**Kick-off: clamp-on ultrasonic scanner for railway axles**

Our wheelset service company tests solid axles in depots and builds its own field equipment. Inspectors now hold the probe against the shaft by hand, so two scans of one axle rarely agree. We need a hand-guided scanner that clamps on beside the wheel seat and goes once round. We'll build 25 a year.

**Axles**
- Shafts of 130 to 180 mm, one scanner for all, adjusted without tools.
- Seats up to 160 mm long, joined to the shaft by a 12 mm fillet.
- 250 mm of bare shaft is free beside the seat. While going round, nothing may stand more than 150 mm off its surface.

**Inspection**
- It carries our 5 MHz, 32-element probe: case 23 x 30 x 25 mm, four M3 screws on 17 x 18 mm, 4 mm lead. Probe and coupling parts weigh about 0.2 kg.
- Shear waves from 35 to 70 degrees in steel must cover the seat and its fillet.
- The distance to the seat holds within 1 mm over a turn.
- Position is reported with at least 10 counts per millimetre of surface.

**Handling**
- One inspector, at most 120 N from each hand to put it on, and 30 N to push it.
- It stays on at every angle when released.
- At most 2.5 kg without the umbilical, which the inspector carries.

**Surroundings**
- Water couplant, grease and brake dust, -10 to 40 degrees C.
- The base unit gives 115 V pulses, 5 V with quadrature inputs, and water at up to 1 bar through two hoses of 4 mm bore.

This is a mid-priced professional tool: cost matters, but repeatable scans matter more. Our workshop cuts, bends, welds, machines, prints and assembles. Outside firms supply castings, mouldings, springs, gears, heat treatment, finishes and electronics.

## Design

**What the axle asks for**

The hard case is the underside of a 180 mm shaft, where the scanner's weight pulls it off. The other limits are a shaft range of 50 mm, two hands for opening, and a probe that needs the same water film everywhere.

**1. Gripping 130 to 180 mm: crossed levers**

A hinged ring would need 157 mm more circumference for the largest shaft than for the smallest. A strap must be threaded under the axle and set for each size. Two crossed levers open like a peg and go on from above.

- Each lever runs 75 mm from the pivot to a spring bar on either side, then turns down a 93 mm leg to an elbow. A 77 mm arm carries the roller.
- Four springs of 1.4 mm wire give 1.86 N/mm each. On a 160 axle each is 26.7 mm short of its free length: 50 N each, 99 N a side.
- Closing moment per lever: 99 N x 145 mm = 14.4 N m. The roller force acts 131 mm from the pivot, so each roller presses with 110 N. The rollers sit 21 degrees below the axle's centre, so the pull on the carrier is 2 x 110 x sin 21.4° = 80 N.

**2. One spring stroke isn't enough: latched elbows**

With one elbow setting the rollers open to 2 x (199 sin 32.3° - 18) = 177 mm, too little for a 180 axle. Longer levers would stand further off the shaft. So each arm is latched in one of three holes by two index plungers, without tools:

| Axle, mm | Holes of the two arms |
|---|---|
| 130 to 136 | outer, outer |
| 136 to 152 | outer, inner |
| 152 to 172 | inner, inner |
| 172 to 180 | inner, third |

The levers swing on the pivot to even out unequal arms. At an estimated worst roller force of 150 N, an elbow holds 150 x 77 = 11.6 N m. Two latch pins at 24 mm share it: 240 N each, or 19 MPa of shear in a 4 mm pin.

Lever and arm plates are 4 mm 7075, 24 mm wide. At the shoulder's 10 mm hole, 75 N on at most 165 mm gives 35 MPa. The strong alloy is for the clamp snapping shut, a shock still to be tested.

**3. Springs that can't jump out**

Each side's springs stand on two 8 mm guide rods between a lower and an upper bar. A hardened 3 mm cross pin in each rod's slot stops both ends of the stroke, from 26 to 57.5 mm between the bars' axes. Flats on the rods' feet keep the slots in line with the pins. The rods slide in acetal bushes. Above the upper bars, soft rubber sleeves, 18 mm across, stand round the rods' tops over the whole stroke.

**4. A carrier that rolls, a probe that floats**

The carrier is a frame of two end plates and two cheeks on four 10 mm wheels. Between the smallest and largest shaft, its height above the crown changes by 1.4 mm. A wedge fixed to it would lose its film, so a yoke slides on two posts, 3 mm each way, and the wedge tilts 5 degrees each way on two buttons.

Two float springs press with 8.6 N, against 2 N of probe weight. Four carbide-faced screws ride on the shaft and hold the film under the wedge's middle at 0.3 to 0.6 mm.

The wedge is polystyrene, which loses little sound. Its 36 degree slope gives a beam of about 55 degrees in steel, steered from there. Absorber in its serrated nose swallows what the sole reflects.

**5. Keeping the distance to the seat**

Two spacers run with ball noses in the seat's fillet. Just above the carrier's wheels, they touch it about 8.5 mm above a shaft of any size. Three grooves, 20 mm apart, serve shafts to 135, 155 and 180 mm.

**6. Measuring the way**

Counting a clamp roller's turns would put sensor and lead on a folding arm. A separate wheel on a sprung housing stays with the carrier. Its rubber tyre rolls at 25 mm and a magnet in its shaft turns over the sensor. With a sensor of 2,000 counts a turn, that gives 2,000 / (π x 25) = 25 counts/mm.

The spring gives 7.2 N at 16 mm from the hinge, so 4 N at the tyre, 28.5 mm away. At the estimated least force of 3 N and a friction of 0.3, the tyre drives with 3 x 0.3 x 12.5 = 11 N mm. The bearings' seals are estimated to drag with 4.5 N mm.

**7. Leads and water**

Everything from the base unit ends on shelves of the cheeks, so no pull reaches the floating wedge. The probe's lead passes a clamp to its socket, and the encoder's lead ends in an M8 socket. Two slack hoses feed channels in the wedge's sole.

**Making 25 a year**

No part earns a mould or die at this volume.
- Lever and arm plates: laser-cut, then holes drilled and reamed in a jig. All stay flat.
- End plates, cheeks, yoke, encoder housing: milled 6061, anodised. Inner corners have cutter radii or open out.
- Bars, pins, rods, posts, spacers, encoder wheel: turned from bar. Flats, slots and cross holes follow.
- Rollers, carrier wheels, rod bushes, knobs: turned acetal, which runs wet without grease.
- Wedge: milled and tapped polystyrene.
- Cable clamp: printed PA12.
- Springs: coiled to order. The clamp springs are painted.
- Bought: probe, plungers, bearings, flanged bushes, sockets, hose fittings, wear screws, tyre, magnet, pins, circlips and screws. The rods' sleeves are bought rubber tube, cut to length and hollowed at the foot to sit on the bars.

**Assembly**

1. Press bushes into plates, yoke and upper bars, and pivot pins into the end plates.
2. Build the encoder. A sleeve bears on each bearing's inner ring during pressing, so no force passes the balls.
3. Hinge the encoder on the left cheek. Fit the carrier's wheels and screw the frame together.
4. Lower the yoke in from above, with springs, posts and knobs. Bring the probe unit in from below and drive the buttons through slots in the cheeks.
5. Build the spring units, glue the sleeves onto their upper bars, and build the roller arms. Fit one inner lever plate, both spring units, the other inner plate and the arms, then outer plates and circlips.
6. Fit the spacers.

For service, the two buttons come out through the same slots and the wedge drops out below. The wear screws are reset on a 160 mm mandrel with a 0.5 mm shim.

**Check against the brief**

The model that follows still lacks the strap named below. It can't be released without it.

- Shafts 130 to 180 mm, no tools: met by geometry. With one arm in the third hole the rollers open to 199 sin 32.3° + 210.7 sin 36.4° - 36 = 195 mm. The arms' tightest place is a 136 axle with an arm in the inner hole, which it clears by about 1 mm after the latch's play.
- Stays on at every angle: missed, as a wrongly set clamp can drop off a small axle. With the right holes it's to be tested. Under a 180 axle the estimated pull is 51 N. Less 18 N of weight, 8.6 N of float springs and 3.4 N of encoder, 21 N stays on the wheels. The rollers run freely, so a released scanner may roll to the underside, and its rods could strike the inspector. So soft sleeves on the upper bars stand round the rods' tops, which end at least 4 mm below the sleeves' rims on any axle. How much of the blow they take is to be tested.
- Bare shaft of 250 mm: met, about 225 mm with the spacers in the third groove.
- 150 mm off the surface: met, about 142 mm at most. The guide rods' tops stand about 125 mm off. They end 62 mm above the lower bars' axes, so the sleeves, made for the full stroke, rise 62 - 26 = 36 mm above the upper bars' axes. The worst case is a 136 axle with one arm in the inner hole: the levers swing, and a sleeve's rim lies 73.5 mm beside and 196.3 mm above the axle's centre. That is √(73.5² + 196.3²) - 68 = 142 mm off.
- Mass of 2.5 kg: met on estimate. The budget was 1.6 kg, but the pieces add up to about 1.85 kg.
- 120 N a hand: to be tested. Holding the clamp fully open takes 2 x 73.5 = 147 N a hand between upper and lower bar, which is over the limit. With 100 N it opens part way, and its weight should then roll it over the shaft. The sleeves leave only 39 mm of upper bar between them, about half a palm's width. A palm laid across their rims squeezes the rubber and meets the rods' ends as the clamp opens, so whether a hand can safely press with 100 N there is part of the test. If it can't, the upper bars need palm rests clear of the rods' ends.
- 30 N to push: to be tested.
- Beam of 35 to 70 degrees, covering seat and fillet: to be tested. The wedge is laid out for 33 to 73.
- Distance within 1 mm: to be tested. The spacers stop the scanner one way only; the inspector must keep it against the seat. How closely two scans of one axle agree must be measured too.
- 10 counts/mm: met, 25, with a sensor of 2,000 counts a turn. That the tyre doesn't slip on grease isn't shown: below a friction of 4.5 / (3 x 12.5) = 0.12 it stops, so it must be tried on a greasy shaft.
- Probe, base unit and water connections: met in size and voltage. The wedge takes the probe's four M3 screws on 17 x 18 mm, the probe socket is rated 250 V for 115 V pulses, the encoder's has four pins for 5 V, ground, A and B, and two inlets fit hoses of 4 mm bore. The hose joints still need a leak test at 1 bar.
- Water, dirt and temperature: to be tested. Below 0 degrees the couplant water needs antifreeze. The bearings are sealed, the encoder has a gasket, and the rollers have room to grow.
- Cost: not costed. Parts and working hours for 25 a year must be priced, and a target set.

The main trade-off is the table of elbow holes: the inspector must know the shaft size before clamping. With both arms wrongly in the third hole, the rollers close only to 2 x (211 sin 23.8° - 18) = 134 mm, and the scanner drops off a 130 axle. A loose strap, hooked from arm to arm under the shaft before letting go, must catch it in any setting, at the cost of one more step per axle: it too is threaded under the shaft, but needn't be set for the size. Still to be worked out are its length, which must suit every pair of holes, and hooks that lead it past the rollers' ends, so that its slack can't run in under them.

design.py (build123d, millimetres) builds the pieces and their assembly, and ends with product, the parts list, where each made piece names the folder of its shop programs. Its other words: bodies: what moves as one, the first standing still; joins: how the copies of a body hold; joints: a tree, each at 0 in the pose drawn; stops: copies that meet at the end of a range; loops: pins that close a linkage; springs: their two ends; cables: drawn only; order: each copy with the way it comes from, and how far; show: about six seconds of the product at work; stands: false if it is held, hung or bolted down; mounted: what a wall, door or bench holds; part_of: the larger machine; yearly: how many are made in a year; spec: the ratings, loads, sizes and flows of such a product; drives: what moves each axis; tools: tool points with their payload; tolerances: datums, sizes and fits that matter, by piece. Part 1 of 3:

FILE: design.py
"""Clamp-on ultrasonic scanner for solid railway axles of 130 to 180 mm.

Two crossed levers, closed by four springs, pull a carrier with a floating phased array probe onto the
axle. It is pushed round by hand; a measuring wheel reports the way. Places are measured from the
scissor pivot: x across, y along the axle toward the wheel seat, z up.
"""
import math

from build123d import *


def polar(length, angle):
    return Vector(length * math.cos(math.radians(angle)), length * math.sin(math.radians(angle)))


def direction(way):
    return math.degrees(math.atan2(way.Y, way.X))


# ---- The axle under test
SHAFT_D, SEAT_D, JOURNAL_D = 160, 185, 112
AXLE_HEIGHT = SEAT_D / 2
SEAT_START, SEAT_END, JOURNAL_END = 130, 290, 522
SHAFT_END = -750  # the shaft is cut off here
SHOULDER_R = 12
PIVOT_RISE = 61  # pivot above the shaft
CENTRE = Vector(0, -SHAFT_D / 2 - PIVOT_RISE)  # the axle's centre line, as (x, z)

# ---- Fits and threads
RUN = 0.05  # a running shaft is this much under its hole
TIGHT = 0.03  # a pressed one this much over
END_PLAY = 0.1
LEAD_IN = 0.3
REAM_STOCK, REAM_ROOM = 0.2, 0.6  # a reamed hole is drilled this much smaller and deeper
PITCH = {2: 0.4, 3: 0.5, 4: 0.7, 5: 0.8}
CLEARANCE = {2: 2.4, 3: 3.4, 4: 4.5}  # ISO 273
SUNK_HEAD = {2: 4.48, 4: 8.96}  # ISO 10642
CAP_HEAD = {2: 3.8, 3: 5.5}  # ISO 4762
HEX_KEY = {2: 1.5, 3: 2.5}
BUTTON_HEAD = {4: (7.6, 2.2)}  # ISO 7380: across, high
FRAME_SCREW, SMALL_SCREW, FINE_SCREW = 4, 3, 2
FRAME_THREAD = 10  # depth of the frame screws' threads

# ---- Levers
PLATE_T, PLATE_W = 4, 24
BEAM = 75  # pivot to either spring bar
BEAM_TILT = 15
LEG, LEG_BEND = 93, 49
LEVER_FILLET, ARM_FILLET = 6, 20
PIN_D = 8
BUSH_D, BUSH_L, BUSH_FLANGE_D, BUSH_FLANGE_T = 10, 5.5, 15, 1  # ISO 3547
BUSH_PROUD = BUSH_L - BUSH_FLANGE_T - PLATE_T
PLATE_GAP = BUSH_FLANGE_T + END_PLAY
CARRIER_HALF = 39
INNER_FACE = CARRIER_HALF + PLATE_GAP  # from the carrier's middle to a lever's inner plate
OUTER_FACE = INNER_FACE + BUSH_L + END_PLAY  # and to its outer plate, on the other side
LEVER_SPAN, LEVER_MID = INNER_FACE + OUTER_FACE, (INNER_FACE - OUTER_FACE) / 2
CLIP = {  # DIN 471: groove diameter, groove width, thickness, lug, back, gap
    8: (7.6, 0.9, 0.8, 3.2, 1.5, 1.8),
    6: (5.7, 0.8, 0.7, 2.7, 1.3, 1.5),
}
PIN_END = 2.6  # from a circlip's seat to the end of its pin
WASHER_BORE, WASHER_D, WASHER_T = 8.4, 16, 1.6  # ISO 7089
INNER_CLIP, OUTER_CLIP = (face + PLATE_T + BUSH_PROUD + END_PLAY for face in (INNER_FACE, OUTER_FACE))
PIVOT_CLIP = OUTER_CLIP + WASHER_T
PIVOT_HEAD_D, PIVOT_HEAD_T, PIVOT_POCKET_D = 13, 2, 13.5

# ---- Elbows, latches and rollers
ARM = 77
# Each arm is latched by itself, and the levers swing on the pivot to even out a difference of one hole:
#   axle          left and right arm   pull on the carrier   arms clear the axle by
#   130 to 136    outer, outer         136 to 128 N          6
#   136 to 152    outer, inner         105 to 97 N           1.2 or more
#   152 to 172    inner, inner         83 to 62 N            4.9 or more
#   172 to 180    inner, third         61 to 51 N            2 or more
# With both arms in the inner hole the rollers open to 177, and don't go over a 180 axle.
LATCH_R, LATCH_STEP = 24, 16
WIDE_STEP, WIDE_DEEP = 14, 3  # the third hole is blind
LATCH_PIN, LATCH_HOLE, LATCH_MOUTH = 4, 4.2, 5.1
LATCH_TRAVEL, LATCH_THREAD, LATCH_PITCH = 5, 8, 0.75
LATCH_KNOB_D, LATCH_H = 21, 17
LATCH_HEX, LATCH_HEX_H = 10, 4
LATCH_REACH = 2 * PLATE_T + PLATE_GAP  # from the hexagon's seat to the pin's tip
ELBOW_SWING = {"left": [-204, 80], "right": [-204, 88]}  # unlatched, an arm folds until its roller meets a bar or the carrier
SPACER_D = 10
ARM_SPAN = LEVER_SPAN - 2 * (PLATE_GAP + PLATE_T)
SPACER_SHOULDER = ARM_SPAN / 2 - BUSH_PROUD - END_PLAY
ROLLER_D, ROLLER_L, ROLLER_EDGE = 36, 73, 2
ROLLER_DISH_D, ROLLER_DISH = 27, 1
ROLLER_BORE, ROLLER_AXLE_D = 13, 10
BEARING = {688: (8, 10.6, 11, 16, 5), 686: (6, 8.2, 8.6, 13, 5)}  # ISO 15: bore, inner ring, outer ring's bore, outside, width
ROLLER_SEAT_D = BEARING[688][3] - 2 * TIGHT
ROLLER_SEAT = ROLLER_L / 2 - ROLLER_DISH - BEARING[688][4]  # from the roller's middle to a bearing
ROLLER_FLOAT = 0.2  # each way, for the acetal to grow
RING_D, RING_L = 10.5, ARM_SPAN / 2 - ROLLER_SEAT - BEARING[688][4] - RUN  # between an inner ring and the arm

TAIL = polar(BEAM, BEAM_TILT)  # the left lever's points as it stands, as (x, z)
SHOULDER = -TAIL
ELBOW = SHOULDER - polar(LEG, BEAM_TILT + LEG_BEND)
LATCH_ANGLE = BEAM_TILT + LEG_BEND - LATCH_STEP / 2
LATCH = ELBOW + polar(LATCH_R, LATCH_ANGLE)
REACH = (CENTRE - ELBOW).length
ARM_ANGLE = direction(CENTRE - ELBOW) - math.degrees(math.acos((REACH**2 + ARM**2 - ((SHAFT_D + ROLLER_D) / 2) ** 2) / (2 * REACH * ARM)))
ROLLER = ELBOW + polar(ARM, ARM_ANGLE)

LEVER_ELBOW = Vector(-BEAM, 0) - polar(LEG, LEG_BEND)  # the same points on the flat plates
LEVER_BUSHES = [Vector(x, 0) for x in (BEAM, 0, -BEAM)]
INDEX_HOLES = [LEVER_ELBOW + polar(LATCH_R, LEG_BEND + way * LATCH_STEP / 2) for way in (-1, 1)]
WIDE_HOLE = LEVER_ELBOW + polar(LATCH_R, LEG_BEND - LATCH_STEP / 2 - WIDE_STEP)
ARM_LATCH, ARM_ROLLER = Vector(LATCH_R, 0), polar(ARM, ARM_ANGLE - LATCH_ANGLE)

# ---- Spring units
BAR_D, COLLAR_D = 22, 15
BAR_GAP, BAR_GAP_SHUT = 2 * TAIL.Y, 57.5
BAR_GAP_OPEN, BAR_FLAT = 26, 8  # at the end of the rods' slots, 7 stay free between the lower bar and a flat under the upper one
OPENS, CLOSES = (abs(math.degrees(math.asin(gap / 2 / BEAM)) - BEAM_TILT) for gap in (BAR_GAP_OPEN, BAR_GAP_SHUT))  # a lever
SPRING_SINK, ROD_SEAT = 7, 8.5  # the seats lie below the lower bar's axis
ROD_D, ROD_L, ROD_Y = 8, ROD_SEAT + 62, 28.5
ROD_FLATS, ROD_FLAT_L, ROD_KEY_R = 6, 2, 1.5  # an oblong seat fits a rod's two flats, which keep its slot in line with the cross pin, and its diameter, which keeps it in line with the bush
ROD_PLACE = 0.02  # each way, for the seats of rods and bushes along their bars
ROD_SCREW_SEAT_D, ROD_SCREW_SINK = 8, 0.8  # a spot face under the bar
# The springs give 1.86 N/mm: 15 N shut, 50 N on a 160 axle, and 73 N wide open, at 44% of the wire's strength and 16% short of solid.
# 100 N a hand open the clamp part way, and the scanner's own weight should then roll it over the axle; this is to be tested.
SPRING_D, SPRING_WIRE = 13, 1.4
SPRING_COILS, SPRING_FREE, SPRING_POCKET_D = 13.5, 70, 14
UPPER_WEB = 2.5  # from the upper bar's axis down to the spring's seat
ROD_BORE, ROD_BUSH_TOP = 8.3, 8  # the bush stops on a lip above the bar's axis
ROD_BUSH_L, ROD_BUSH_NOSE_D = 18, 9.6  # it reaches past the cross pin into the spring, which it centres, and holds 14 of the rod when shut
ROD_BUSH_BORE = ROD_D + 0.1  # it closes by half of that when it is pressed in
CROSS_PIN_D, CROSS_PIN_L, SLOT_W = 3, 20, 3.2  # ISO 8734; solid and hardened, as it stops the clamp when that snaps shut
CROSS_HOLE_D = CROSS_PIN_D - 0.02
SLEEVE_D, SLEEVE_BORE = 18, 10  # soft sleeves keep the rods' tops off the inspector
SLEEVE_TOP = ROD_L - ROD_SEAT - BAR_GAP_OPEN  # above the upper bar's axis, level with the rods' ends when the clamp is wide open
SLOT_L = BAR_GAP_SHUT - BAR_GAP_OPEN + CROSS_PIN_D
SLOT_MID = ROD_SEAT + (BAR_GAP_SHUT + BAR_GAP_OPEN) / 2
SPRING_FITTED = SPRING_SINK + BAR_GAP - UPPER_WEB
ROD_KEYS = [Plane((0, -SPRING_SINK, z), (0, 0, 1), (0, 1, 0)) for z in (ROD_Y, -ROD_Y)]  # the floors of the lower bar's pockets

# ---- Carrier
END_T = 8
CHEEK_HALF = CARRIER_HALF - END_T
CHEEK_IN, CHEEK_OUT, CHEEK_TOP = 19, 33, -20
CHEEK_MID = (CHEEK_IN + CHEEK_OUT) / 2
SOLE_IN, SOLE_ANGLE = -61.2, 20
SOLE_OUT = SOLE_IN - (CHEEK_OUT - CHEEK_IN) * math.tan(math.radians(SOLE_ANGLE))
LUG_R, LUG_SLOPE = 11, 48
WINDOW_TOP, WINDOW_R, EDGE_BREAK = -17, 4.5, 0.5
FRONT_SCREW_Z = -27
REAR_SCREW_Z = -40
WHEEL_D, WHEEL_W, WHEEL_BORE, WHEEL_POCKET_D, WHEEL_POCKET = 10, 6, 3.1, 11, 6.4
DOWEL_D, DOWEL_L, DOWEL_IN = 3, 16, 5  # axle of a wheel and pilot of an end plate
WHEEL_Z = CENTRE.Y + math.sqrt(((SHAFT_D + WHEEL_D) / 2) ** 2 - CHEEK_MID**2)
# Sockets and water inlets stand on a shelf of each cheek and point away from the axle, so that the umbilical keeps clear of the wheel.
PROBE_SOCKET = (15, 1, 18, 12, 17)  # thread, pitch, flange, tail, nut
ENCODER_SOCKET = (10, 0.75, 13, 10, 12)  # M8, IEC 61076-2-104
PROBE_SOCKET_AT, ENCODER_SOCKET_AT = Vector(44, 9), Vector(-42.5, 23)  # as (x, y)
SOCKET_FACE, SOCKET_FLANGE_T, SOCKET_NUT_T, SOCKET_PLAY = 8, 2, 2.5, 0.2
SHELF_T, SHELF_R = 4, 4
SHELF = {1: (55.5, -2, CHEEK_TOP), -1: (51, 15, -30)}  # right and left: reach, front edge, top
INLETS = [Vector(x, 25.5) for x in (38.5, 49.5)]  # as (x, y)
INLET_HOSE, INLET_HEX, INLET_TAIL = 4, 8, 12
CLAMP_Y, CLAMP_Z, CLAMP_SCREWS = -14, -32, 12
CLAMP_W, CLAMP_T, CLAMP_WALL, CLAMP_PINCH, CLAMP_THREAD = 8, 3, 1, 0.4, 6
CLAMP_HOLES = [CLAMP_Y + way * CLAMP_SCREWS / 2 for way in (-1, 1)]
PROBE_LEAD_D, ENCODER_LEAD_D = 4, 3

# ---- Distance spacers
# They lie just above the carrier's wheels, so their noses run in the seat's fillet 8.5 above a shaft of any size, and pass under the wheel's hub.
# A thumb screw locks each in one of three grooves. As drawn, in the first, the beam covers the seat, and its fillet too on shafts to 135;
# the second takes the fillet to 155 and the third to 180. The beam then meets it at 37 to 43 degrees, well inside its sweep.
KIT_SPACER_Z, KIT_STEP, KIT_GROOVES = -55.5, 20, 3
KIT_SPACER_D, KIT_SPACER_L, KIT_COLLAR_D, KIT_COLLAR_L = 11, 66, 16, 8
KIT_ROD_D, KIT_BORE, KIT_GROOVE_D, KIT_GROOVE_W = 8, 8.1, 6.5, 3.2
TIP_R, TIP_L, TIP_CONE, TIP_PLUG = 3, 12, 4, 8  # the acetal nose
STUD_L, STUD_IN = 16, 7  # ISO 4026; the length in the rear plate
THUMB_L, THUMB_HEAD_D, THUMB_HEAD_T, THUMB_H, THUMB_NECK_D, THUMB_KNURLS = 6, 12, 2.5, 7.5, 6, 34  # DIN 464 M3
THUMB_TURNS = 3  # that free the spacer
TIP_HEIGHT = (Vector(CHEEK_MID, KIT_SPACER_Z) - CENTRE).length - SHAFT_D / 2
TIP_Y = SEAT_START - SHOULDER_R + math.sqrt((SHOULDER_R - TIP_R) ** 2 - (SHOULDER_R - TIP_HEIGHT) ** 2) + TIP_R
KIT_ROD_L = round(TIP_Y - CARRIER_HALF, 1) - TIP_L - TIP_PLUG  # the nose's plug stops on its end
KIT_MOUTH = KIT_ROD_L + TIP_PLUG - KIT_SPACER_L  # from the rear plate to the spacer
KIT_GROOVE_AT = [KIT_MOUTH + KIT_COLLAR_L / 2 + k * KIT_STEP for k in range(KIT_GROOVES)]
KIT_TRAVEL = (KIT_GROOVES - 1) * KIT_STEP

# ---- Probe suspension
POST_X, POST_Y = 23, 17
KNOB_D, KNOB_H, KNOB_TOP, KNOB_EDGE = 20, 14, 7, 1
FLUTES, FLUTE_D, FLUTE_DEEP, FLUTE_L = 18, 2, 0.8, 11.5
FLUTE_R = KNOB_D / 2 - FLUTE_DEEP + FLUTE_D / 2
KNOB_HOLLOW_D, KNOB_HOLLOW, KNOB_GRIP = 10, 6, 6
POST_D, POST_STUD, POST_RELIEF, POST_NECK_D = 6, 7, 1.5, 3  # the top is knurled for the knob
POST_PLAY, POST_EDGE = 0.2, 0.1  # the play takes up the spacing of the two cheeks
KNOB_BORE = POST_D - 2 * TIGHT
POST_L = KNOB_TOP - KNOB_H + KNOB_HOLLOW + KNOB_GRIP - CHEEK_TOP
FLOAT, TILT = 3, 5  # each way
YOKE_T, YOKE_EAR_R, YOKE_FILLET = 6, 6.5, 6.5
YOKE_IN, YOKE_OUT, YOKE_LEG_W, YOKE_PLAY = 13, 19.5, 11, 0.2
YOKE_BUSH_D, YOKE_BUSH_FLANGE, YOKE_BUSH_L = 8, 12, 6
BUTTON_Y, BUTTON_Z, BUTTON_D, BUTTON_L = 19.5, -51, 4, 4  # the wedge tilts on the plain ends of two shoulder screws
BUTTON_THREAD, BUTTON_PITCH, BUTTON_NECK_D, BUTTON_RELIEF = 5, 0.5, 4.3, 1.1
BUTTON_HEAD_D, BUTTON_HEAD_T, BUTTON_KEY, BUTTON_KEY_DEEP, CHIP_ROOM = 7, 2, 2.5, 2, 0.5
BUTTON_SHANK = YOKE_OUT - YOKE_IN - BUTTON_HEAD_T
ACCESS_D = 7.5  # they come out through slots in the cheeks, which reach down to where the yoke rests off the axle; the wedge then drops out below
YOKE_UNDER, YOKE_FOOT = CHEEK_TOP + FLOAT, BUTTON_Z - YOKE_LEG_W / 2
FLOAT_SPRING_D, FLOAT_SPRING_WIRE, FLOAT_SPRING_COILS, FLOAT_SPRING_FREE = 9, 0.6, 4, 18  # 4.3 N each
FLOAT_SPRING_SEAT = YOKE_UNDER + YOKE_T + BUSH_FLANGE_T
FLOAT_SPRING_FITTED = KNOB_TOP - KNOB_H + KNOB_HOLLOW - FLOAT_SPRING_SEAT

# ---- Probe, and its wedge of polystyrene, which carries sound with little loss
WEDGE_W, WEDGE_HEEL, HEEL_TOP = 37, -14, -53
WEDGE_END, WEDGE_TOP, WEDGE_ANGLE = 48, -29, 36  # 55 degree shear waves in steel; steered from 33 to 73, all 32 elements leave the sole before the trap
TRAP_W, TRAP_DEEP = 20, 3.5  # the nose is serrated and filled with absorber, which swallows what the sole reflects
TEETH, TOOTH_PITCH, TOOTH_DEEP, TOOTH_ANGLE = 6, 3.1, 2.5, 60
TOOTH_XS = [(k - (TEETH - 1) / 2) * TOOTH_PITCH for k in range(TEETH)]
SOLE_R, WATER_GAP = 90, 0.5  # the film is 0.3 on the smallest axle and 0.6 on the largest
WEDGE_SOLE = WATER_GAP - PIVOT_RISE
SLOPE = Plane((0, WEDGE_HEEL, HEEL_TOP)).rotated((WEDGE_ANGLE, 0, 0))
SLOPE_TAN, TILT_TAN, TILT_COS = math.tan(math.radians(WEDGE_ANGLE)), math.tan(math.radians(TILT)), math.cos(math.radians(TILT))
GROOVE_FRONT = BUTTON_Y - (YOKE_LEG_W / 2 / TILT_COS + (HEEL_TOP + (BUTTON_Y - WEDGE_HEEL) * SLOPE_TAN - BUTTON_Z) * TILT_TAN) / (1 + SLOPE_TAN * TILT_TAN)
GROOVE_BACK = BUTTON_Y + YOKE_LEG_W / 2 * (1 / TILT_COS + TILT_TAN)  # the walls of the side grooves meet the yoke's legs at full tilt
FLANK_TOP = BUTTON_Z + YOKE_LEG_W / 2  # behind the grooves, the flanks are cut down for the wear pins' key
PROBE_W, PROBE_L, PROBE_H, PROBE_AT, PROBE_CORNER = 23, 30, 25, 25, 2.5
PROBE_SCREWS, PROBE_LUG_H = (17, 18), 19
INSERT_D, INSERT_PITCH, INSERT_L, INSERT_SUNK, INSERT_THREAD = 5, 0.5, 6, 0.2, 7.5  # screwed-in brass inserts take the probe's screws
PROBE_HOLES = [(x * PROBE_SCREWS[0] / 2, PROBE_AT + y * PROBE_SCREWS[1] / 2) for x in (-1, 1) for y in (-1, 1)]
BOOT_D, BOOT_AT, BOOT_X = 8, 18, 14.5
BOOT = (SLOPE * Location((BOOT_X, PROBE_AT - (PROBE_L + BOOT_D) / 2, BOOT_AT))).position  # where the lead turns upward
WEAR_ANGLE, WEAR_Y = 9, (-10, 34)  # the pins point at the axle's centre line, and a key reaches them from above
WEAR_D, WEAR_L, WEAR_FACE_R, WEAR_KEY = 4, 8, 25, 2  # a nearly flat face presses with 310 MPa and doesn't score the axle
WEAR_PINS = [Location((0, y, CENTRE.Y), (0, side * WEAR_ANGLE, 0)) * Location((0, 0, SHAFT_D / 2)) for side in (-1, 1) for y in WEAR_Y]
WEAR_THROUGH = 18
BARB_X, BARB_Z, BARB_THREAD, BARB_DEPTH = 14, -53, 5, 7
BARB_STUD, BARB_HEX, BARB_HEX_H, BARB_TAIL = 5, 7, 3, 7
HOSE_BORE, HOSE_D, WATER_Y, WATER_D = 2.5, 4, 39.5, 2
CHANNEL_X, CHANNEL_W, CHANNEL_FROM, CHANNEL_Z = 8, 2.5, -6, -59.5

# ---- Encoder; its pieces have x up along the arm from the wheel, and z toward the front from the housing's back
ENCODER_TILT, ENCODER_UP, ENCODER_DOWN = 55, 6, 10
TYRE_BORE, TYRE_CORD = 22, 2
TYRE_SINK = 0.5  # the tyre gives so much under the encoder's spring, and the wheel's rim still clears the axle by 0.5
TYRE_D = TYRE_BORE + 2 * (TYRE_CORD - TYRE_SINK)  # as it stands on the axle
ENCODER_X = -60.5
ENCODER = Vector(ENCODER_X, CENTRE.Y + math.sqrt(((SHAFT_D + TYRE_D) / 2) ** 2 - ENCODER_X**2))
HINGE, HINGE_D, HINGE_LUG_T, HINGE_PLAY = Vector(-37.5, -54), 4, 6, 0.2
HINGE_R = -CHEEK_OUT - HINGE.X
HOUSING_FRONT, HOUSING_BACK = -17, 6.5
HOUSING_T = HOUSING_BACK - HOUSING_FRONT
HOUSING_CORNERS = [(-44, -68), (-33.9, -59.5), (-35.4, -31), (-44.7, -31)]  # chin, heel, brow, crown, as (x, z)
NOSE, NOSE_W, NOSE_R, CHIN_R, CORNER_R = 11, 20, 3, 6, 0.5
RELIEF, RELIEF_TO = 1, 12
CAVITY_W, CAVITY_L, LIP_T, LIP_BORE = 15, 19, 1, 10
BEARINGS_TOP = HOUSING_T - RELIEF - LIP_T
CAVITY_DEEP = BEARINGS_TOP - 2 * BEARING[686][4]
BONDED_SEAT_D = BEARING[686][3] + 0.03  # retaining compound seals the outer rings in their seat
RETAINER_T, RETAINER_BORE, RETAINER_PLAY = 4.5, 12, 0.2
RETAINER_SCREW = (15, 4.5)
SEAL_BORE, SEAL_D, SEAL_T, SEAL_SEAT_D = 2.2, 5, 0.3, 6.5  # under the head of that screw
BOARD_T, BOARD_W, BOARD_SCREWS = 1, 14, [(22.5, 0), (8.5, 4.3)]
BOARD_HOLE, BOARD_SOCKET = 2.2, 15.5
COVER_T, COVER_THREAD = 1.5, 7.5
GASKET_T, GASKET_SET, BOSS_D, GASKET_HOLE = 1.5, 1, 3.6, 3.8  # the cover seats on three bosses and squeezes the foam by a third
COVER_SCREWS, COVER_HINGE_HOLE = [(-8, 7), (19.5, -11), (35, 4)], CLEARANCE[HINGE_D]
GLAND_D, GLAND_L, GLAND_Y, GLAND_Z = 6.5, 7, -1.5, 4
GLAND_THREAD, GLAND_PITCH, GLAND_STUD, GLAND_HEX, GLAND_HEX_H = 6, 0.75, NOSE - CAVITY_W / 2, 7, 2.5
DISC_D, DISC_T, DISC_FACE, DISC_HUB_D = 24, 7, -25, 8
DISC_SHOULDER = HOUSING_BACK - BEARINGS_TOP - DISC_FACE  # from the wheel's face to the first bearing
DISC_CLIP = DISC_SHOULDER + 2 * BEARING[686][4]
MAGNET_D, MAGNET_POCKET, MAGNET_T, SHAFT_TAIL = 4, 4.1, 2, 2
PRESS_SPRING_D, PRESS_SPRING_WIRE, PRESS_SPRING_COILS, PRESS_SPRING_FREE = 6, 0.6, 20, 40  # 4 N at the tyre, and 3 at the least, under a 130 axle
PRESS_POCKET_D, PRESS_Y, PRESS_Z, PRESS_FROM, PRESS_TO = 6.5, -5, -38, -41, -21
FORK_FRONT, FORK_BACK = HOUSING_FRONT - HINGE_PLAY, HOUSING_BACK + GASKET_SET + COVER_T + HINGE_PLAY
HINGE_PIN_L, HINGE_THREAD = FORK_BACK + HINGE_LUG_T - FORK_FRONT, 7
HINGE_SLOT = 1  # a screwdriver holds the pin while its screw is turned


def on_arm(x, z):
    """A place across the axle, in the encoder's own coordinates."""
    return (Vector(x, z) - ENCODER).rotate(Axis.Z, -ENCODER_TILT)


ARM_HINGE = on_arm(HINGE.X, HINGE.Y)
PRESS_FLOOR = on_arm(PRESS_FROM, PRESS_Z) + (0, 0, HOUSING_BACK - PRESS_Y)

UP = (Align.CENTER, Align.CENTER, Align.MIN)
DOWN = (Align.CENTER, Align.CENTER, Align.MAX)


# ---- Features, cut downward from the places that are current
def bore(d, depth):
    Cylinder(d / 2, depth, align=DOWN, mode=Mode.SUBTRACT)


def countersink(d):
    Cone(d / 8, d / 2, 3 * d / 8, align=DOWN, mode=Mode.SUBTRACT)


def seat(d, depth):
    """A fitting hole with its lead-in."""
    bore(d, depth)
    Cone(d / 2, d / 2 + LEAD_IN, LEAD_IN, align=DOWN, mode=Mode.SUBTRACT)


def reamed(d, depth):
    """A blind fitting hole, and the drilled room under it."""
    seat(d, depth)
    bore(d - REAM_STOCK, depth + REAM_ROOM)


def drill_depth(size, depth, pitch=None):
    return depth + 3 * (pitch or PITCH[size])


def tapped(size, depth, pitch=None):
    """A blind metric thread, and the core hole under it."""
    bore(size, depth)
    bore(size - (pitch or PITCH[size]), drill_depth(size, depth, pitch))


def screw_hole(size, depth):
    """For an ISO 10642 screw."""
    bore(CLEARANCE[size], depth)
    countersink(SUNK_HEAD[size])


def face_at(origin, normal):
    return Plane(origin, z_dir=normal)


def socket(across, depth):
    with BuildSketch() as hexagon:
        RegularPolygon(across / 2, 6, major_radius=False)
    return Solid.extrude(hexagon.face(), (0, 0, -depth))


def half_section(points):
    """The section of a turned piece from its (radius, z) corners."""
    with BuildSketch(Plane.XZ) as section:
        Polygon(*points, align=None)
    return section.sketch


def clip_end(d, at):
    """The corners of a pin's end whose circlip lies on z = at: DIN 471 groove, land and chamfer."""
    r, (groove, width, *_) = (d - RUN) / 2, CLIP[d]
    return [(r, at), (groove / 2, at), (groove / 2, at + width), (r, at + width), (r, at + PIN_END - 0.5), (r - 0.5, at + PIN_END), (0, at + PIN_END)]


def flipped(points):
    return [(r, -z) for r, z in reversed(points)]


def cranked_strip(points, inside):
    """A round-ended strip through three points, filleted inside its bend."""
    with BuildSketch() as strip:
        for a, b in zip(points, points[1:]):
            SlotCenterPoint((a + b) / 2, b, PLATE_W)
        bisector = (points[0] - points[1]).normalized() + (points[2] - points[1]).normalized()
        fillet(strip.vertices().sort_by_distance(points[1] + bisector.normalized() * PLATE_W / 2)[0], inside)
    return strip.sketch


# ---- Levers and arms
def lever_outline():
    return cranked_strip([LEVER_BUSHES[0], LEVER_BUSHES[2], LEVER_ELBOW], LEVER_FILLET)


def arm_outline():
    return cranked_strip([ARM_LATCH, Vector(0, 0), ARM_ROLLER], ARM_FILLET)


def make_outer_lever_plate():
    with BuildPart() as plate:
        extrude(lever_outline(), PLATE_T)
        with Locations(*[face_at(p, (0, 0, -1)) for p in LEVER_BUSHES]):
            seat(BUSH_D, PLATE_T)
        with Locations(*[face_at(p, (0, 0, -1)) for p in INDEX_HOLES]):
            seat(LATCH_HOLE, PLATE_T)
        with Locations(*[p + (0, 0, PLATE_T) for p in INDEX_HOLES]):
            countersink(LATCH_MOUTH)
        with Locations(face_at(WIDE_HOLE, (0, 0, -1))):
            seat(LATCH_HOLE, WIDE_DEEP)
        with Locations(LEVER_ELBOW + (0, 0, PLATE_T)):
            screw_hole(FRAME_SCREW, PLATE_T)
    return plate.part


def make_inner_lever_plate():
    return mirror(make_outer_lever_plate(), Plane.XY.offset(PLATE_T / 2))


def make_outer_arm_plate():
    with BuildPart() as plate:
        extrude(arm_outline(), PLATE_T)
        with Locations((0, 0, PLATE_T)):
            seat(BUSH_D, PLATE_T)
            with Locations(ARM_LATCH):
                bore(LATCH_THREAD, PLATE_T)
            with Locations(ARM_ROLLER):
                screw_hole(FRAME_SCREW, PLATE_T)
    return plate.part


def make_inner_arm_plate():
    return mirror(make_outer_arm_plate(), Plane.XY.offset(PLATE_T / 2))


def stepped_bar(d, shoulder, end_d, end):
    """A bar with a shoulder, a spigot and a frame screw's thread at both ends."""
    half = [(d / 2, shoulder - LEAD_IN), (d / 2 - LEAD_IN, shoulder), (end_d / 2, shoulder), (end_d / 2, end - LEAD_IN), (end_d / 2 - LEAD_IN, end), (0, end)]
    with BuildPart() as bar:
        revolve(half_section(flipped(half) + half), Axis.Z)
        with Locations(face_at((0, 0, end), (0, 0, 1)), face_at((0, 0, -end), (0, 0, -1))):
            tapped(FRAME_SCREW, FRAME_THREAD)
    return bar.part


def make_elbow_spacer():
    return stepped_bar(SPACER_D, SPACER_SHOULDER, PIN_D - RUN, LEVER_SPAN / 2)


def make_roller_axle():
    return stepped_bar(ROLLER_AXLE_D, ROLLER_SEAT, BEARING[688][0], ARM_SPAN / 2)


def make_roller():
    with BuildPart() as roller:
        Cylinder(ROLLER_D / 2, ROLLER_L)
        fillet(roller.edges().filter_by(GeomType.CIRCLE), ROLLER_EDGE)
        Hole(ROLLER_BORE / 2)
        with Locations(*[face_at((0, 0, way * ROLLER_L / 2), (0, 0, way)) for way in (1, -1)]):
            bore(ROLLER_DISH_D, ROLLER_DISH)
            with Locations((0, 0, -ROLLER_DISH)):
                seat(ROLLER_SEAT_D, BEARING[688][4] + ROLLER_FLOAT)
    return roller.part


def make_bearing_spacer():
    return make_ring(BEARING[688][0] + END_PLAY, RING_D, RING_L)


# ---- Spring units
def bar_blank():
    """The collar at +z reaches past the other lever's plate."""
    r, collar = BAR_D / 2, OUTER_FACE - PLATE_GAP
    body = [(r, CARRIER_HALF - EDGE_BREAK), (r - EDGE_BREAK, CARRIER_HALF)]
    short = body + [((PIN_D - RUN) / 2, CARRIER_HALF)] + clip_end(PIN_D, INNER_CLIP)
    long = body + [(COLLAR_D / 2, CARRIER_HALF), (COLLAR_D / 2, collar), ((PIN_D - RUN) / 2, collar)] + clip_end(PIN_D, OUTER_CLIP)
    with BuildPart() as bar:
        revolve(half_section(flipped(short) + long), Axis.Z)
    return bar.part


def make_upper_bar():
    r = BAR_D / 2
    with BuildPart() as bar:
        add(bar_blank())
        split(bisect_by=face_at((0, -BAR_FLAT, 0), (0, 1, 0)))
        with Locations(*[face_at((0, -r, z), (0, -1, 0)) for z in (ROD_Y, -ROD_Y)]):
            bore(SPRING_POCKET_D, r - UPPER_WEB)
            bore(ROD_BORE, BAR_D)
            with Locations((0, 0, UPPER_WEB - r)):
                seat(BUSH_D, UPPER_WEB + ROD_BUSH_TOP)
        with Locations(*[face_at((r, 0, z), (1, 0, 0)) for z in (ROD_Y, -ROD_Y)]):
            seat(CROSS_HOLE_D, BAR_D)
    return bar.part


def rod_bush_blank():
    """The cross pin's axis lies on z = 0."""
    inside, nose, pressed, low = ROD_BUSH_BORE / 2, ROD_BUSH_NOSE_D / 2, BUSH_D / 2 + TIGHT, ROD_BUSH_TOP - ROD_BUSH_L
    corners = [(inside, low), (nose - LEAD_IN, low), (nose, low + LEAD_IN), (nose, -UPPER_WEB), (pressed, -UPPER_WEB),
               (pressed, ROD_BUSH_TOP - LEAD_IN), (pressed - LEAD_IN, ROD_BUSH_TOP), (inside, ROD_BUSH_TOP)]
    with BuildPart() as bush:
        revolve(half_section(corners), Axis.Z)
    return bush.part


def make_rod_bush():
    with BuildPart() as bush:
        add(rod_bush_blank())
        with Locations(face_at((BUSH_D, 0, 0), (1, 0, 0))):
            bore(SLOT_W, 2 * BUSH_D)
    return bush.part


def make_rod_sleeve():
    """The upper bar's axis lies on z = 0, and the foot is cut to the bar's round."""
    with BuildPart() as sleeve:
        Cylinder(SLEEVE_D / 2, SLEEVE_TOP, align=UP)
        Hole(SLEEVE_BORE / 2)
        Cylinder(BAR_D / 2, 2 * BAR_D, rotation=(90, 0, 0), mode=Mode.SUBTRACT)
    return sleeve.part


def rod_key(floor, wider=0):
    with BuildSketch(floor) as key:
        RectangleRounded(ROD_D + 2 * wider, ROD_FLATS + 2 * wider, ROD_KEY_R + wider)
    return key.sketch


def make_lower_bar():
    r = BAR_D / 2
    with BuildPart() as bar:
        add(bar_blank())
        with Locations(*[face_at((0, r, z), (0, 1, 0)) for z in (ROD_Y, -ROD_Y)]):
            bore(SPRING_POCKET_D, r + SPRING_SINK)
            bore(CLEARANCE[FRAME_SCREW], BAR_D)
        for floor in ROD_KEYS:
            extrude(rod_key(floor), SPRING_SINK - ROD_SEAT, mode=Mode.SUBTRACT)
            extrude(rod_key(floor, LEAD_IN), -LEAD_IN, taper=45, mode=Mode.SUBTRACT)
        with Locations(*[face_at((0, -r, z), (0, -1, 0)) for z in (ROD_Y, -ROD_Y)]):
            bore(ROD_SCREW_SEAT_D, ROD_SCREW_SINK)
    return bar.part


def rod_blank():
    with BuildPart() as rod:
        Cylinder((ROD_D - RUN) / 2, ROD_L, align=UP)
        chamfer(rod.edges().filter_by(GeomType.CIRCLE), EDGE_BREAK)
        with Locations(face_at((0, 0, 0), (0, 0, -1))):
            tapped(FRAME_SCREW, FRAME_THREAD)
    return rod.part


def make_guide_rod():
    with BuildPart() as rod:
        add(rod_blank())
        with BuildSketch(Plane.YZ):
            with Locations((0, SLOT_MID)):
                SlotOverall(SLOT_L, SLOT_W, rotation=90)
        extrude(amount=ROD_D, both=True, mode=Mode.SUBTRACT)
        with GridLocations(ROD_FLATS - RUN + ROD_D, 0, 2, 1):
            Box(ROD_D, ROD_D, ROD_FLAT_L, align=UP, mode=Mode.SUBTRACT)
    return rod.part


def coil(d, wire, fitted):
    with BuildPart() as spring:
        Cylinder(d / 2, fitted, align=UP)
        Hole(d / 2 - wire)
    return spring.part


def make_clamp_spring():
    return coil(SPRING_D, SPRING_WIRE, SPRING_FITTED)


def make_float_spring():
    return coil(FLOAT_SPRING_D, FLOAT_SPRING_WIRE, FLOAT_SPRING_FITTED)


def make_encoder_spring():
    return coil(PRESS_SPRING_D, PRESS_SPRING_WIRE, PRESS_TO - PRESS_FROM)


# ---- Carrier
def make_pivot_pin():
    head, pressed = PIVOT_HEAD_D / 2, (PIN_D + TIGHT) / 2
    corners = [(0, 0), (head - LEAD_IN, 0), (head, LEAD_IN), (head, PIVOT_HEAD_T), (pressed, PIVOT_HEAD_T), (pressed, END_T - 0.5), ((PIN_D - RUN) / 2, END_T)]
    with BuildPart() as pin:
        revolve(half_section(corners + clip_end(PIN_D, PIVOT_CLIP - CHEEK_HALF)), Axis.Z)
    return pin.part


def end_outline():
    """Two legs under a gable that holds the pivot."""
    apex = LUG_R / math.cos(math.radians(LUG_SLOPE))
    eaves = apex - CHEEK_OUT * math.tan(math.radians(LUG_SLOPE))
    right = [(CHEEK_IN, WINDOW_TOP), (CHEEK_IN, SOLE_IN), (CHEEK_OUT, SOLE_OUT), (CHEEK_OUT, eaves)]
    with BuildSketch() as outline:
        Polygon(*right, (0, apex), *[(-x, z) for x, z in reversed(right)], align=None)
        fillet(outline.vertices().sort_by(Axis.Y)[-1], LUG_R)
        fillet([v for v in outline.vertices() if abs(v.Y - WINDOW_TOP) < 0.01], WINDOW_R)
    return outline.sketch


def end_plate(screw_z):
    """The inside lies on z = 0."""
    with BuildPart() as plate:
        extrude(end_outline(), END_T)
        chamfer(plate.faces().sort_by(Axis.Z)[-1].edges(), EDGE_BREAK)
        with Locations(face_at((0, 0, 0), (0, 0, -1))):
            bore(PIVOT_POCKET_D, PIVOT_HEAD_T)
            with Locations((0, 0, -PIVOT_HEAD_T)):
                seat(PIN_D, END_T)
        with Locations(*[face_at((x, WHEEL_Z, 0), (0, 0, -1)) for x in (CHEEK_MID, -CHEEK_MID)]):
            reamed(DOWEL_D, DOWEL_IN)
        with Locations(*[(x, screw_z, END_T) for x in (CHEEK_MID, -CHEEK_MID)]):
            screw_hole(FRAME_SCREW, END_T)
    return plate.part


def make_front_plate():
    return end_plate(FRONT_SCREW_Z)


def make_rear_plate():
    with BuildPart() as plate:
        add(end_plate(REAR_SCREW_Z))
        with Locations(*[(x, KIT_SPACER_Z, END_T) for x in (CHEEK_MID, -CHEEK_MID)]):
            bore(FRAME_SCREW, END_T)
    return plate.part


def cheek_corners(side):
    return [(side * x, z) for x, z in [(CHEEK_IN, CHEEK_TOP), (CHEEK_IN, SOLE_IN), (CHEEK_OUT, SOLE_OUT), (CHEEK_OUT, CHEEK_TOP)]][::side]


def shelf_outline(side):
    reach, front, _ = SHELF[side]
    with BuildSketch() as outline:
        with Locations((side * (CHEEK_OUT + reach) / 2, (front + CHEEK_HALF) / 2)):
            Rectangle(reach - CHEEK_OUT, CHEEK_HALF - front)
        fillet(outline.vertices().group_by(Axis.X)[-1 if side > 0 else 0], SHELF_R)
    return outline.sketch


def access_slot():
    """As (y, z)."""
    with BuildSketch() as outline:
        with Locations((BUTTON_Y, BUTTON_Z - FLOAT / 2)):
            SlotCenterToCenter(FLOAT, ACCESS_D, rotation=90)
    return outline.sketch


def cheek(side, socket_at, socket_d):
    shelf_top = SHELF[side][2]
    with BuildPart() as block:
        with BuildSketch(Plane.XZ):
            Polygon(*cheek_corners(side), align=None)
        extrude(amount=CHEEK_HALF, both=True)
        for way, screw_z in ((-1, FRONT_SCREW_Z), (1, REAR_SCREW_Z)):
            with Locations(face_at((side * CHEEK_MID, way * CHEEK_HALF, screw_z), (0, way, 0))):
                tapped(FRAME_SCREW, FRAME_THREAD)
            with Locations(face_at((side * CHEEK_MID, way * CHEEK_HALF, WHEEL_Z), (0, way, 0))):
                bore(WHEEL_POCKET_D, WHEEL_POCKET)
                with Locations((0, 0, -WHEEL_POCKET)):
                    reamed(DOWEL_D, DOWEL_IN)
        with Locations((side * POST_X, POST_Y, CHEEK_TOP)):
            tapped(FRAME_SCREW, FRAME_THREAD)
        with Locations((0, BUTTON_Y, CHEEK_TOP)):  # the groove for the yoke's leg
            Box(2 * (YOKE_OUT + YOKE_PLAY), YOKE_LEG_W + 2 * YOKE_PLAY, CHEEK_TOP - SOLE_OUT, align=DOWN, mode=Mode.SUBTRACT)
        with BuildSketch(Plane.YZ):
            add(access_slot())
        extrude(amount=side * CHEEK_OUT, mode=Mode.SUBTRACT)
        with BuildSketch(Plane.XY.offset(shelf_top)):
            add(shelf_outline(side))
            with Locations(socket_at):
                Circle((socket_d + SOCKET_PLAY) / 2, mode=Mode.SUBTRACT)
        extrude(amount=-SHELF_T)
    return block.part


def make_right_cheek():
    with BuildPart() as block:
        add(cheek(1, PROBE_SOCKET_AT, PROBE_SOCKET[0]))
        with Locations(*[p + (0, 0, SHELF[1][2]) for p in INLETS]):
            bore(BARB_THREAD, SHELF_T)
        with Locations(*[face_at((CHEEK_OUT, y, CLAMP_Z), (1, 0, 0)) for y in CLAMP_HOLES]):
            tapped(SMALL_SCREW, CLAMP_THREAD)
    return block.part


def make_left_cheek():
    with BuildPart() as block:
        add(cheek(-1, ENCODER_SOCKET_AT, ENCODER_SOCKET[0]))
        with BuildSketch(Plane.XZ.offset(-FORK_FRONT), Plane.XZ.offset(-FORK_BACK - HINGE_LUG_T)):
            with Locations(HINGE):
                Circle(HINGE_R)
                Rectangle(HINGE_R, 2 * HINGE_R, align=(Align.MIN, Align.CENTER))
        extrude(amount=HINGE_LUG_T)
        with Locations(face_at((HINGE.X, FORK_FRONT - HINGE_LUG_T, HINGE.Y), (0, -1, 0))):
            screw_hole(FINE_SCREW, HINGE_LUG_T)
        with Locations(face_at((HINGE.X, FORK_BACK + HINGE_LUG_T, HINGE.Y), (0, 1, 0))):
            seat(HINGE_D, HINGE_LUG_T)
        with Locations(face_at((-CHEEK_OUT, PRESS_Y, PRESS_Z), (-1, 0, 0))):
            bore(PRESS_POCKET_D, CHEEK_OUT + PRESS_TO)
    return block.part


def make_carrier_wheel():
    with BuildPart() as wheel:
        Cylinder(WHEEL_D / 2, WHEEL_W)
        chamfer(wheel.edges().filter_by(GeomType.CIRCLE), EDGE_BREAK)
        Hole(WHEEL_BORE / 2)
    return wheel.part


def make_cable_clamp():
    r = PROBE_LEAD_D / 2
    with BuildPart() as clamp:
        with BuildSketch():
            SlotCenterToCenter(CLAMP_SCREWS, CLAMP_W)
        extrude(amount=CLAMP_T)
        with Locations((0, 0, r)):
            Cylinder(r + CLAMP_WALL, CLAMP_W, rotation=(90, 0, 0))
        split(bisect_by=Plane.XY)
        with BuildSketch(Plane.XZ):
            SlotOverall(2 * (PROBE_LEAD_D - CLAMP_PINCH), PROBE_LEAD_D, rotation=90)
        extrude(amount=CLAMP_W, both=True, mode=Mode.SUBTRACT)
        with GridLocations(CLAMP_SCREWS, 0, 2, 1):
            Hole(CLEARANCE[SMALL_SCREW] / 2)
    return clamp.part


# ---- Distance spacers
def make_spacer_rod():
    with BuildPart() as rod:
        Cylinder(KIT_ROD_D / 2, KIT_ROD_L, align=UP)
        chamfer(rod.edges().filter_by(GeomType.CIRCLE), LEAD_IN)
        with Locations(*[(0, 0, z - KIT_GROOVE_W / 2) for z in KIT_GROOVE_AT]):
            add(make_ring(KIT_GROOVE_D, KIT_COLLAR_D, KIT_GROOVE_W), mode=Mode.SUBTRACT)
        with Locations(face_at((0, 0, 0), (0, 0, -1))):
            tapped(FRAME_SCREW, FRAME_THREAD)
    return rod.part


def spacer_blank():
    inside, r, collar = KIT_BORE / 2, KIT_SPACER_D / 2, KIT_COLLAR_D / 2
    corners = [(inside, LEAD_IN), (inside + LEAD_IN, 0), (collar - EDGE_BREAK, 0), (collar, EDGE_BREAK), (collar, KIT_COLLAR_L), (r, KIT_COLLAR_L + collar - r),
               (r, KIT_SPACER_L), (inside + LEAD_IN, KIT_SPACER_L), (inside, KIT_SPACER_L - LEAD_IN)]
    with BuildPart() as sleeve:
        revolve(half_section(corners), Axis.Z)
    return sleeve.part


def make_distance_spacer():
    with BuildPart() as sleeve:
        add(spacer_blank())
        with Locations(face_at((KIT_COLLAR_D / 2, 0, KIT_COLLAR_L / 2), (1, 0, 0))):
            bore(SMALL_SCREW, KIT_COLLAR_D / 2)
    return sleeve.part


def make_spacer_nose():
    plug, r = KIT_BORE / 2 + TIGHT, KIT_SPACER_D / 2
    with BuildPart() as nose:
        with BuildSketch(Plane.XZ):
            with BuildLine():
                Polyline((0, TIP_L), (0, -TIP_PLUG), (plug - LEAD_IN, -TIP_PLUG), (plug, LEAD_IN - TIP_PLUG), (plug, 0), (r, 0), (r, 1), (TIP_R, TIP_CONE), (TIP_R, TIP_L - TIP_R))
                TangentArc((TIP_R, TIP_L - TIP_R), (0, TIP_L), tangent=(0, 1))
            make_face()
        revolve(axis=Axis.Z)
    return nose.part


# ---- Probe suspension
def yoke_outline():
    front, back = BUTTON_Y - YOKE_LEG_W / 2, BUTTON_Y + YOKE_LEG_W / 2
    ear = [Vector(POST_X, POST_Y) + polar(YOKE_EAR_R, angle) for angle in (-120, 0, 70)]
    root = ear[0] + polar((front - ear[0].Y) / math.sin(math.radians(150)), 150)
    with BuildSketch() as plan:
        with BuildLine():
            Polyline((0, front), root, ear[0])
            ThreePointArc(*ear)
            Polyline(ear[2], (YOKE_OUT, back), (0, back))
            mirror(about=Plane.YZ)
        make_face()
        fillet([v for v in plan.vertices() if abs(v.Y - front) < 0.01 and abs(v.X) > 1], YOKE_FILLET)
    return plan.sketch


def make_yoke():
    with BuildPart() as yoke:
        with BuildSketch(Plane.XY.offset(YOKE_UNDER)):
            add(yoke_outline())
        extrude(amount=YOKE_T)
        with Locations((0, BUTTON_Y, YOKE_UNDER)):
            with GridLocations(YOKE_IN + YOKE_OUT, 0, 2, 1):
                Box(YOKE_OUT - YOKE_IN, YOKE_LEG_W, YOKE_UNDER - YOKE_FOOT, align=DOWN)
        with Locations(*[(side * POST_X, POST_Y, YOKE_UNDER + YOKE_T) for side in (1, -1)]):
            reamed(YOKE_BUSH_D, YOKE_BUSH_L + BUSH_FLANGE_T)
        with Locations(*[face_at((side * YOKE_OUT, BUTTON_Y, BUTTON_Z), (side, 0, 0)) for side in (1, -1)]):
            bore(ACCESS_D, BUTTON_HEAD_T)
            bore(BUTTON_THREAD, YOKE_OUT - YOKE_IN)
    return yoke.part


def button_blank():
    """The head's underside lies on z = 0."""
    pin, major, neck, head, tip = (BUTTON_D - RUN) / 2, BUTTON_THREAD / 2, BUTTON_NECK_D / 2, BUTTON_HEAD_D / 2, -BUTTON_SHANK - BUTTON_L
    corners = [(0, tip), (pin - EDGE_BREAK, tip), (pin, tip + EDGE_BREAK), (pin, -BUTTON_SHANK), (major, major - pin - BUTTON_SHANK), (major, -BUTTON_RELIEF),
               (neck, -BUTTON_RELIEF), (neck, 0), (head, 0), (head, BUTTON_HEAD_T - LEAD_IN), (head - LEAD_IN, BUTTON_HEAD_T), (0, BUTTON_HEAD_T)]
    with BuildPart() as button:
        revolve(half_section(corners), Axis.Z)
        with Locations((0, 0, BUTTON_HEAD_T)):
            bore(BUTTON_KEY, BUTTON_KEY_DEEP + CHIP_ROOM)
    return button.part


def make_yoke_button():
    with BuildPart() as button:
        add(button_blank())
        with Locations((0, 0, BUTTON_HEAD_T)):
            add(socket(BUTTON_KEY, BUTTON_KEY_DEEP), mode=Mode.SUBTRACT)
    return button.part

def make_guide_post():
    stud, neck, guide, r, grip = FRAME_SCREW / 2, POST_NECK_D / 2, (POST_D - POST_PLAY) / 2, POST_D / 2, POST_L - KNOB_GRIP
    corners = [(0, -POST_STUD), (neck, -POST_STUD), (stud, stud - neck - POST_STUD), (stud, -POST_RELIEF), (neck, -POST_RELIEF), (neck, 0),
               (guide - POST_EDGE, 0), (guide, POST_EDGE), (guide, grip), (r, grip), (r, POST_L - EDGE_BREAK), (r - EDGE_BREAK, POST_L), (0, POST_L)]
    with BuildPart() as post:
        revolve(half_section(corners), Axis.Z)
    return post.part


def knob_blank():
    with BuildPart() as knob:
        Cylinder(KNOB_D / 2, KNOB_H, align=UP)
        chamfer(knob.edges().sort_by(Axis.Z)[-1], KNOB_EDGE)
        with Locations(face_at((0, 0, 0), (0, 0, -1))):
            bore(KNOB_HOLLOW_D, KNOB_HOLLOW)
            bore(KNOB_BORE, KNOB_HOLLOW + KNOB_GRIP)
    return knob.part


def make_knob():
    with BuildPart() as knob:
        add(knob_blank())
        with Locations((0, 0, KNOB_H)):
            with PolarLocations(FLUTE_R, FLUTES):
                bore(FLUTE_D, FLUTE_L)
    return knob.part


def wedge_section():
    """Seen from the heel, as (x, z)."""
    with BuildSketch() as section:
        with Locations((0, WEDGE_TOP)):
            Rectangle(WEDGE_W, WEDGE_W, align=(Align.CENTER, Align.MAX))
        with Locations((0, WEDGE_SOLE - SOLE_R)):
            Circle(SOLE_R, mode=Mode.SUBTRACT)
    return section.sketch


def trap_outline():
    """The serrated recess in the nose, as (x, y)."""
    tips, half = WEDGE_END - TRAP_DEEP, TOOTH_DEEP * math.tan(math.radians(TOOTH_ANGLE / 2))
    teeth = [corner for x in TOOTH_XS for corner in ((x - half, tips), (x, tips - TOOTH_DEEP), (x + half, tips))]
    with BuildSketch() as outline:
        Polygon((-TRAP_W / 2, WEDGE_END), (-TRAP_W / 2, tips), *teeth, (TRAP_W / 2, tips), (TRAP_W / 2, WEDGE_END), align=None)
    return outline.sketch


def flank_outline():
    """What is cut from each side, as (y, z): the groove for the yoke's leg, and the flank behind it."""
    over = WEDGE_W / 4
    top, end, bottom = WEDGE_TOP + over, WEDGE_END + over, WEDGE_SOLE - over
    with BuildSketch() as outline:
        Polygon((GROOVE_FRONT, bottom), (GROOVE_BACK, bottom), (GROOVE_BACK, FLANK_TOP), (end, FLANK_TOP), (end, top), (GROOVE_FRONT, top), align=None)
    return outline.sketch


def channel_outline(side):
    """Spreads the water under the sole, beside the beam."""
    port, corner, end = Vector(side * BARB_X, WATER_Y), Vector(side * CHANNEL_X, WATER_Y), Vector(side * CHANNEL_X, CHANNEL_FROM)
    with BuildSketch() as outline:
        for point in (port, end):
            SlotCenterPoint((corner + point) / 2, point, CHANNEL_W)
    return outline.sketch


def wedge_blank():
    with BuildPart() as blank:
        with BuildSketch(Plane.XZ.offset(-WEDGE_END)):
            add(wedge_section())
        extrude(amount=WEDGE_END - WEDGE_HEEL)
        split(bisect_by=SLOPE, keep=Keep.BOTTOM)
    return blank.part


def make_wedge():
    floor = YOKE_IN - YOKE_PLAY
    with BuildPart() as wedge:
        add(wedge_blank())
        extrude(trap_outline(), SOLE_OUT, mode=Mode.SUBTRACT)
        with Locations(SLOPE):
            with Locations(*PROBE_HOLES):
                tapped(INSERT_D, INSERT_THREAD, INSERT_PITCH)
        for side in (1, -1):
            with BuildSketch(Plane.YZ.offset(side * floor)):
                add(flank_outline())
            extrude(amount=side * WEDGE_W, mode=Mode.SUBTRACT)
            with Locations(face_at((side * floor, BUTTON_Y, BUTTON_Z), (side, 0, 0))):
                reamed(BUTTON_D, BUTTON_L)
            with Locations(face_at((side * BARB_X, WEDGE_END, BARB_Z), (0, 1, 0))):
                tapped(BARB_THREAD, BARB_DEPTH)
            with Locations((side * BARB_X, WATER_Y, BARB_Z)):
                bore(WATER_D, BARB_Z - SOLE_OUT)
            with BuildSketch(Plane.XY.offset(CHANNEL_Z)):
                add(channel_outline(side))
            extrude(amount=SOLE_OUT - CHANNEL_Z, mode=Mode.SUBTRACT)
        with Locations(*WEAR_PINS):
            Cylinder(WEAR_D / 2, WEAR_THROUGH, align=UP, mode=Mode.SUBTRACT)
    return wedge.part


# ---- Encoder
def housing_outline():
    corners = [Vector(-NOSE, NOSE_W / 2), Vector(-NOSE, -NOSE_W / 2), *[on_arm(*p) for p in HOUSING_CORNERS]]
    with BuildSketch() as outline:
        Polygon(*corners, align=None)
        for corner, radius in zip(corners, (NOSE_R, CHIN_R, CORNER_R, CORNER_R, CORNER_R, NOSE_R)):
            fillet(outline.vertices().sort_by_distance(corner)[0], radius)
    return outline.sketch


def cavity_outline(width):
    with BuildSketch() as outline:
        SlotCenterPoint((CAVITY_L / 2, 0), (CAVITY_L, 0), width)
    return outline.sketch


def make_encoder_housing():
    with BuildPart() as housing:
        extrude(housing_outline(), HOUSING_T)
        with Locations((RELIEF_TO, 0, HOUSING_T)):
            Box(4 * NOSE, 2 * NOSE_W, RELIEF, align=(Align.MAX, Align.CENTER, Align.MAX), mode=Mode.SUBTRACT)
        extrude(cavity_outline(CAVITY_W), CAVITY_DEEP, mode=Mode.SUBTRACT)
        with Locations(face_at((0, 0, CAVITY_DEEP), (0, 0, -1))):
            seat(BONDED_SEAT_D, 2 * BEARING[686][4])
            bore(LIP_BORE, HOUSING_T)
        with Locations(face_at(ARM_HINGE, (0, 0, -1))):
            seat(HINGE_D, HOUSING_T)
        with Locations(*COVER_SCREWS):
            Cylinder(BOSS_D / 2, GASKET_SET, align=DOWN)
        with Locations(*[face_at((*p, -GASKET_SET), (0, 0, -1)) for p in COVER_SCREWS]):
            tapped(FINE_SCREW, COVER_THREAD)
        with Locations((*RETAINER_SCREW, HOUSING_T)):
            bore(CLEARANCE[FINE_SCREW], HOUSING_T)
            bore(SEAL_SEAT_D, SEAL_T)
        with Locations(face_at((-NOSE, GLAND_Y, GLAND_Z), (-1, 0, 0))):
            bore(GLAND_THREAD, NOSE)
        with Locations(face_at(PRESS_FLOOR, -polar(1, -ENCODER_TILT))):
            bore(PRESS_POCKET_D, PRESS_TO - PRESS_FROM)
    return housing.part


def lid(thickness, hole):
    with BuildPart() as flat:
        with BuildSketch():
            add(housing_outline())
            with Locations(*COVER_SCREWS):
                Circle(hole / 2, mode=Mode.SUBTRACT)
            with Locations(ARM_HINGE):
                Circle(COVER_HINGE_HOLE / 2, mode=Mode.SUBTRACT)
        extrude(amount=thickness)
    return flat.part


def make_encoder_cover():
    return lid(COVER_T, CLEARANCE[FINE_SCREW])


def make_encoder_gasket():
    return lid(GASKET_T, GASKET_HOLE)


def make_bearing_retainer():
    with BuildPart() as retainer:
        extrude(cavity_outline(CAVITY_W - RETAINER_PLAY), RETAINER_T)
        Hole(RETAINER_BORE / 2)
        with Locations(RETAINER_SCREW, *BOARD_SCREWS):
            Hole(FINE_SCREW / 2)
    return retainer.part


def make_encoder_board():
    with BuildPart() as board:
        extrude(cavity_outline(BOARD_W), BOARD_T)
        with Locations(*BOARD_SCREWS):
            Hole(BOARD_HOLE / 2)
    return board.part


def make_encoder_wheel():
    r, hub, shaft, (groove, width, *_) = DISC_D / 2, DISC_HUB_D / 2, BEARING[686][0] / 2, CLIP[6]
    near, far, end = (DISC_T - TYRE_CORD) / 2, (DISC_T + TYRE_CORD) / 2, DISC_CLIP + SHAFT_TAIL
    corners = [(0, 0), (r - EDGE_BREAK, 0), (r, EDGE_BREAK), (r, near), (TYRE_BORE / 2, near), (TYRE_BORE / 2, far), (r, far), (r, DISC_T - EDGE_BREAK), (r - EDGE_BREAK, DISC_T),
               (hub, DISC_T), (hub, DISC_SHOULDER), (shaft, DISC_SHOULDER), (shaft, DISC_CLIP), (groove / 2, DISC_CLIP), (groove / 2, DISC_CLIP + width), (shaft, DISC_CLIP + width),
               (shaft, end - LEAD_IN), (shaft - LEAD_IN, end), (0, end)]
    with BuildPart() as wheel:
        revolve(half_section(corners), Axis.Z)
        with Locations((0, 0, end)):
            bore(MAGNET_POCKET, MAGNET_T)
    return wheel.part


def make_hinge_pin():
    with BuildPart() as pin:
        Cylinder((HINGE_D - RUN) / 2, HINGE_PIN_L, align=DOWN)
        chamfer(pin.edges().filter_by(GeomType.CIRCLE), LEAD_IN)
        tapped(FINE_SCREW, HINGE_THREAD)
        with Locations((0, 0, -HINGE_PIN_L)):
            Box(HINGE_SLOT, HINGE_D, HINGE_SLOT, align=UP, mode=Mode.SUBTRACT)
    return pin.part


# ---- Bought pieces
def make_axle():
    corners = [(0, SHAFT_END), (SHAFT_D / 2, SHAFT_END), (SHAFT_D / 2, SEAT_START), (SEAT_D / 2, SEAT_START), (SEAT_D / 2, SEAT_END), (JOURNAL_D / 2, SEAT_END), (JOURNAL_D / 2, JOURNAL_END), (0, JOURNAL_END)]
    with BuildPart() as axle:
        with BuildSketch() as section:
            Polygon(*corners, align=None)
            fillet([section.vertices().sort_by_distance(Vector(corners[k]))[0] for k in (2, 5)], SHOULDER_R)
        revolve(axis=Axis.Y)
    return axle.part


def make_sunk_screw(size, length):
    head, tip = SUNK_HEAD[size] / 2, size / 10
    with BuildPart() as screw:
        revolve(half_section([(0, -length), (size / 2 - tip, -length), (size / 2, tip - length), (size / 2, size / 2 - head), (head, 0), (0, 0)]), Axis.Z)
        add(socket(0.625 * size, 0.45 * size), mode=Mode.SUBTRACT)
    return screw.part


def make_cap_screw(size, length):
    with BuildPart() as screw:
        Cylinder(CAP_HEAD[size] / 2, size, align=UP)
        Cylinder(size / 2, length, align=DOWN)
        chamfer([screw.edges().sort_by(Axis.Z)[k] for k in (0, -1)], size / 10)
        with Locations((0, 0, size)):
            add(socket(HEX_KEY[size], 0.55 * size), mode=Mode.SUBTRACT)
    return screw.part
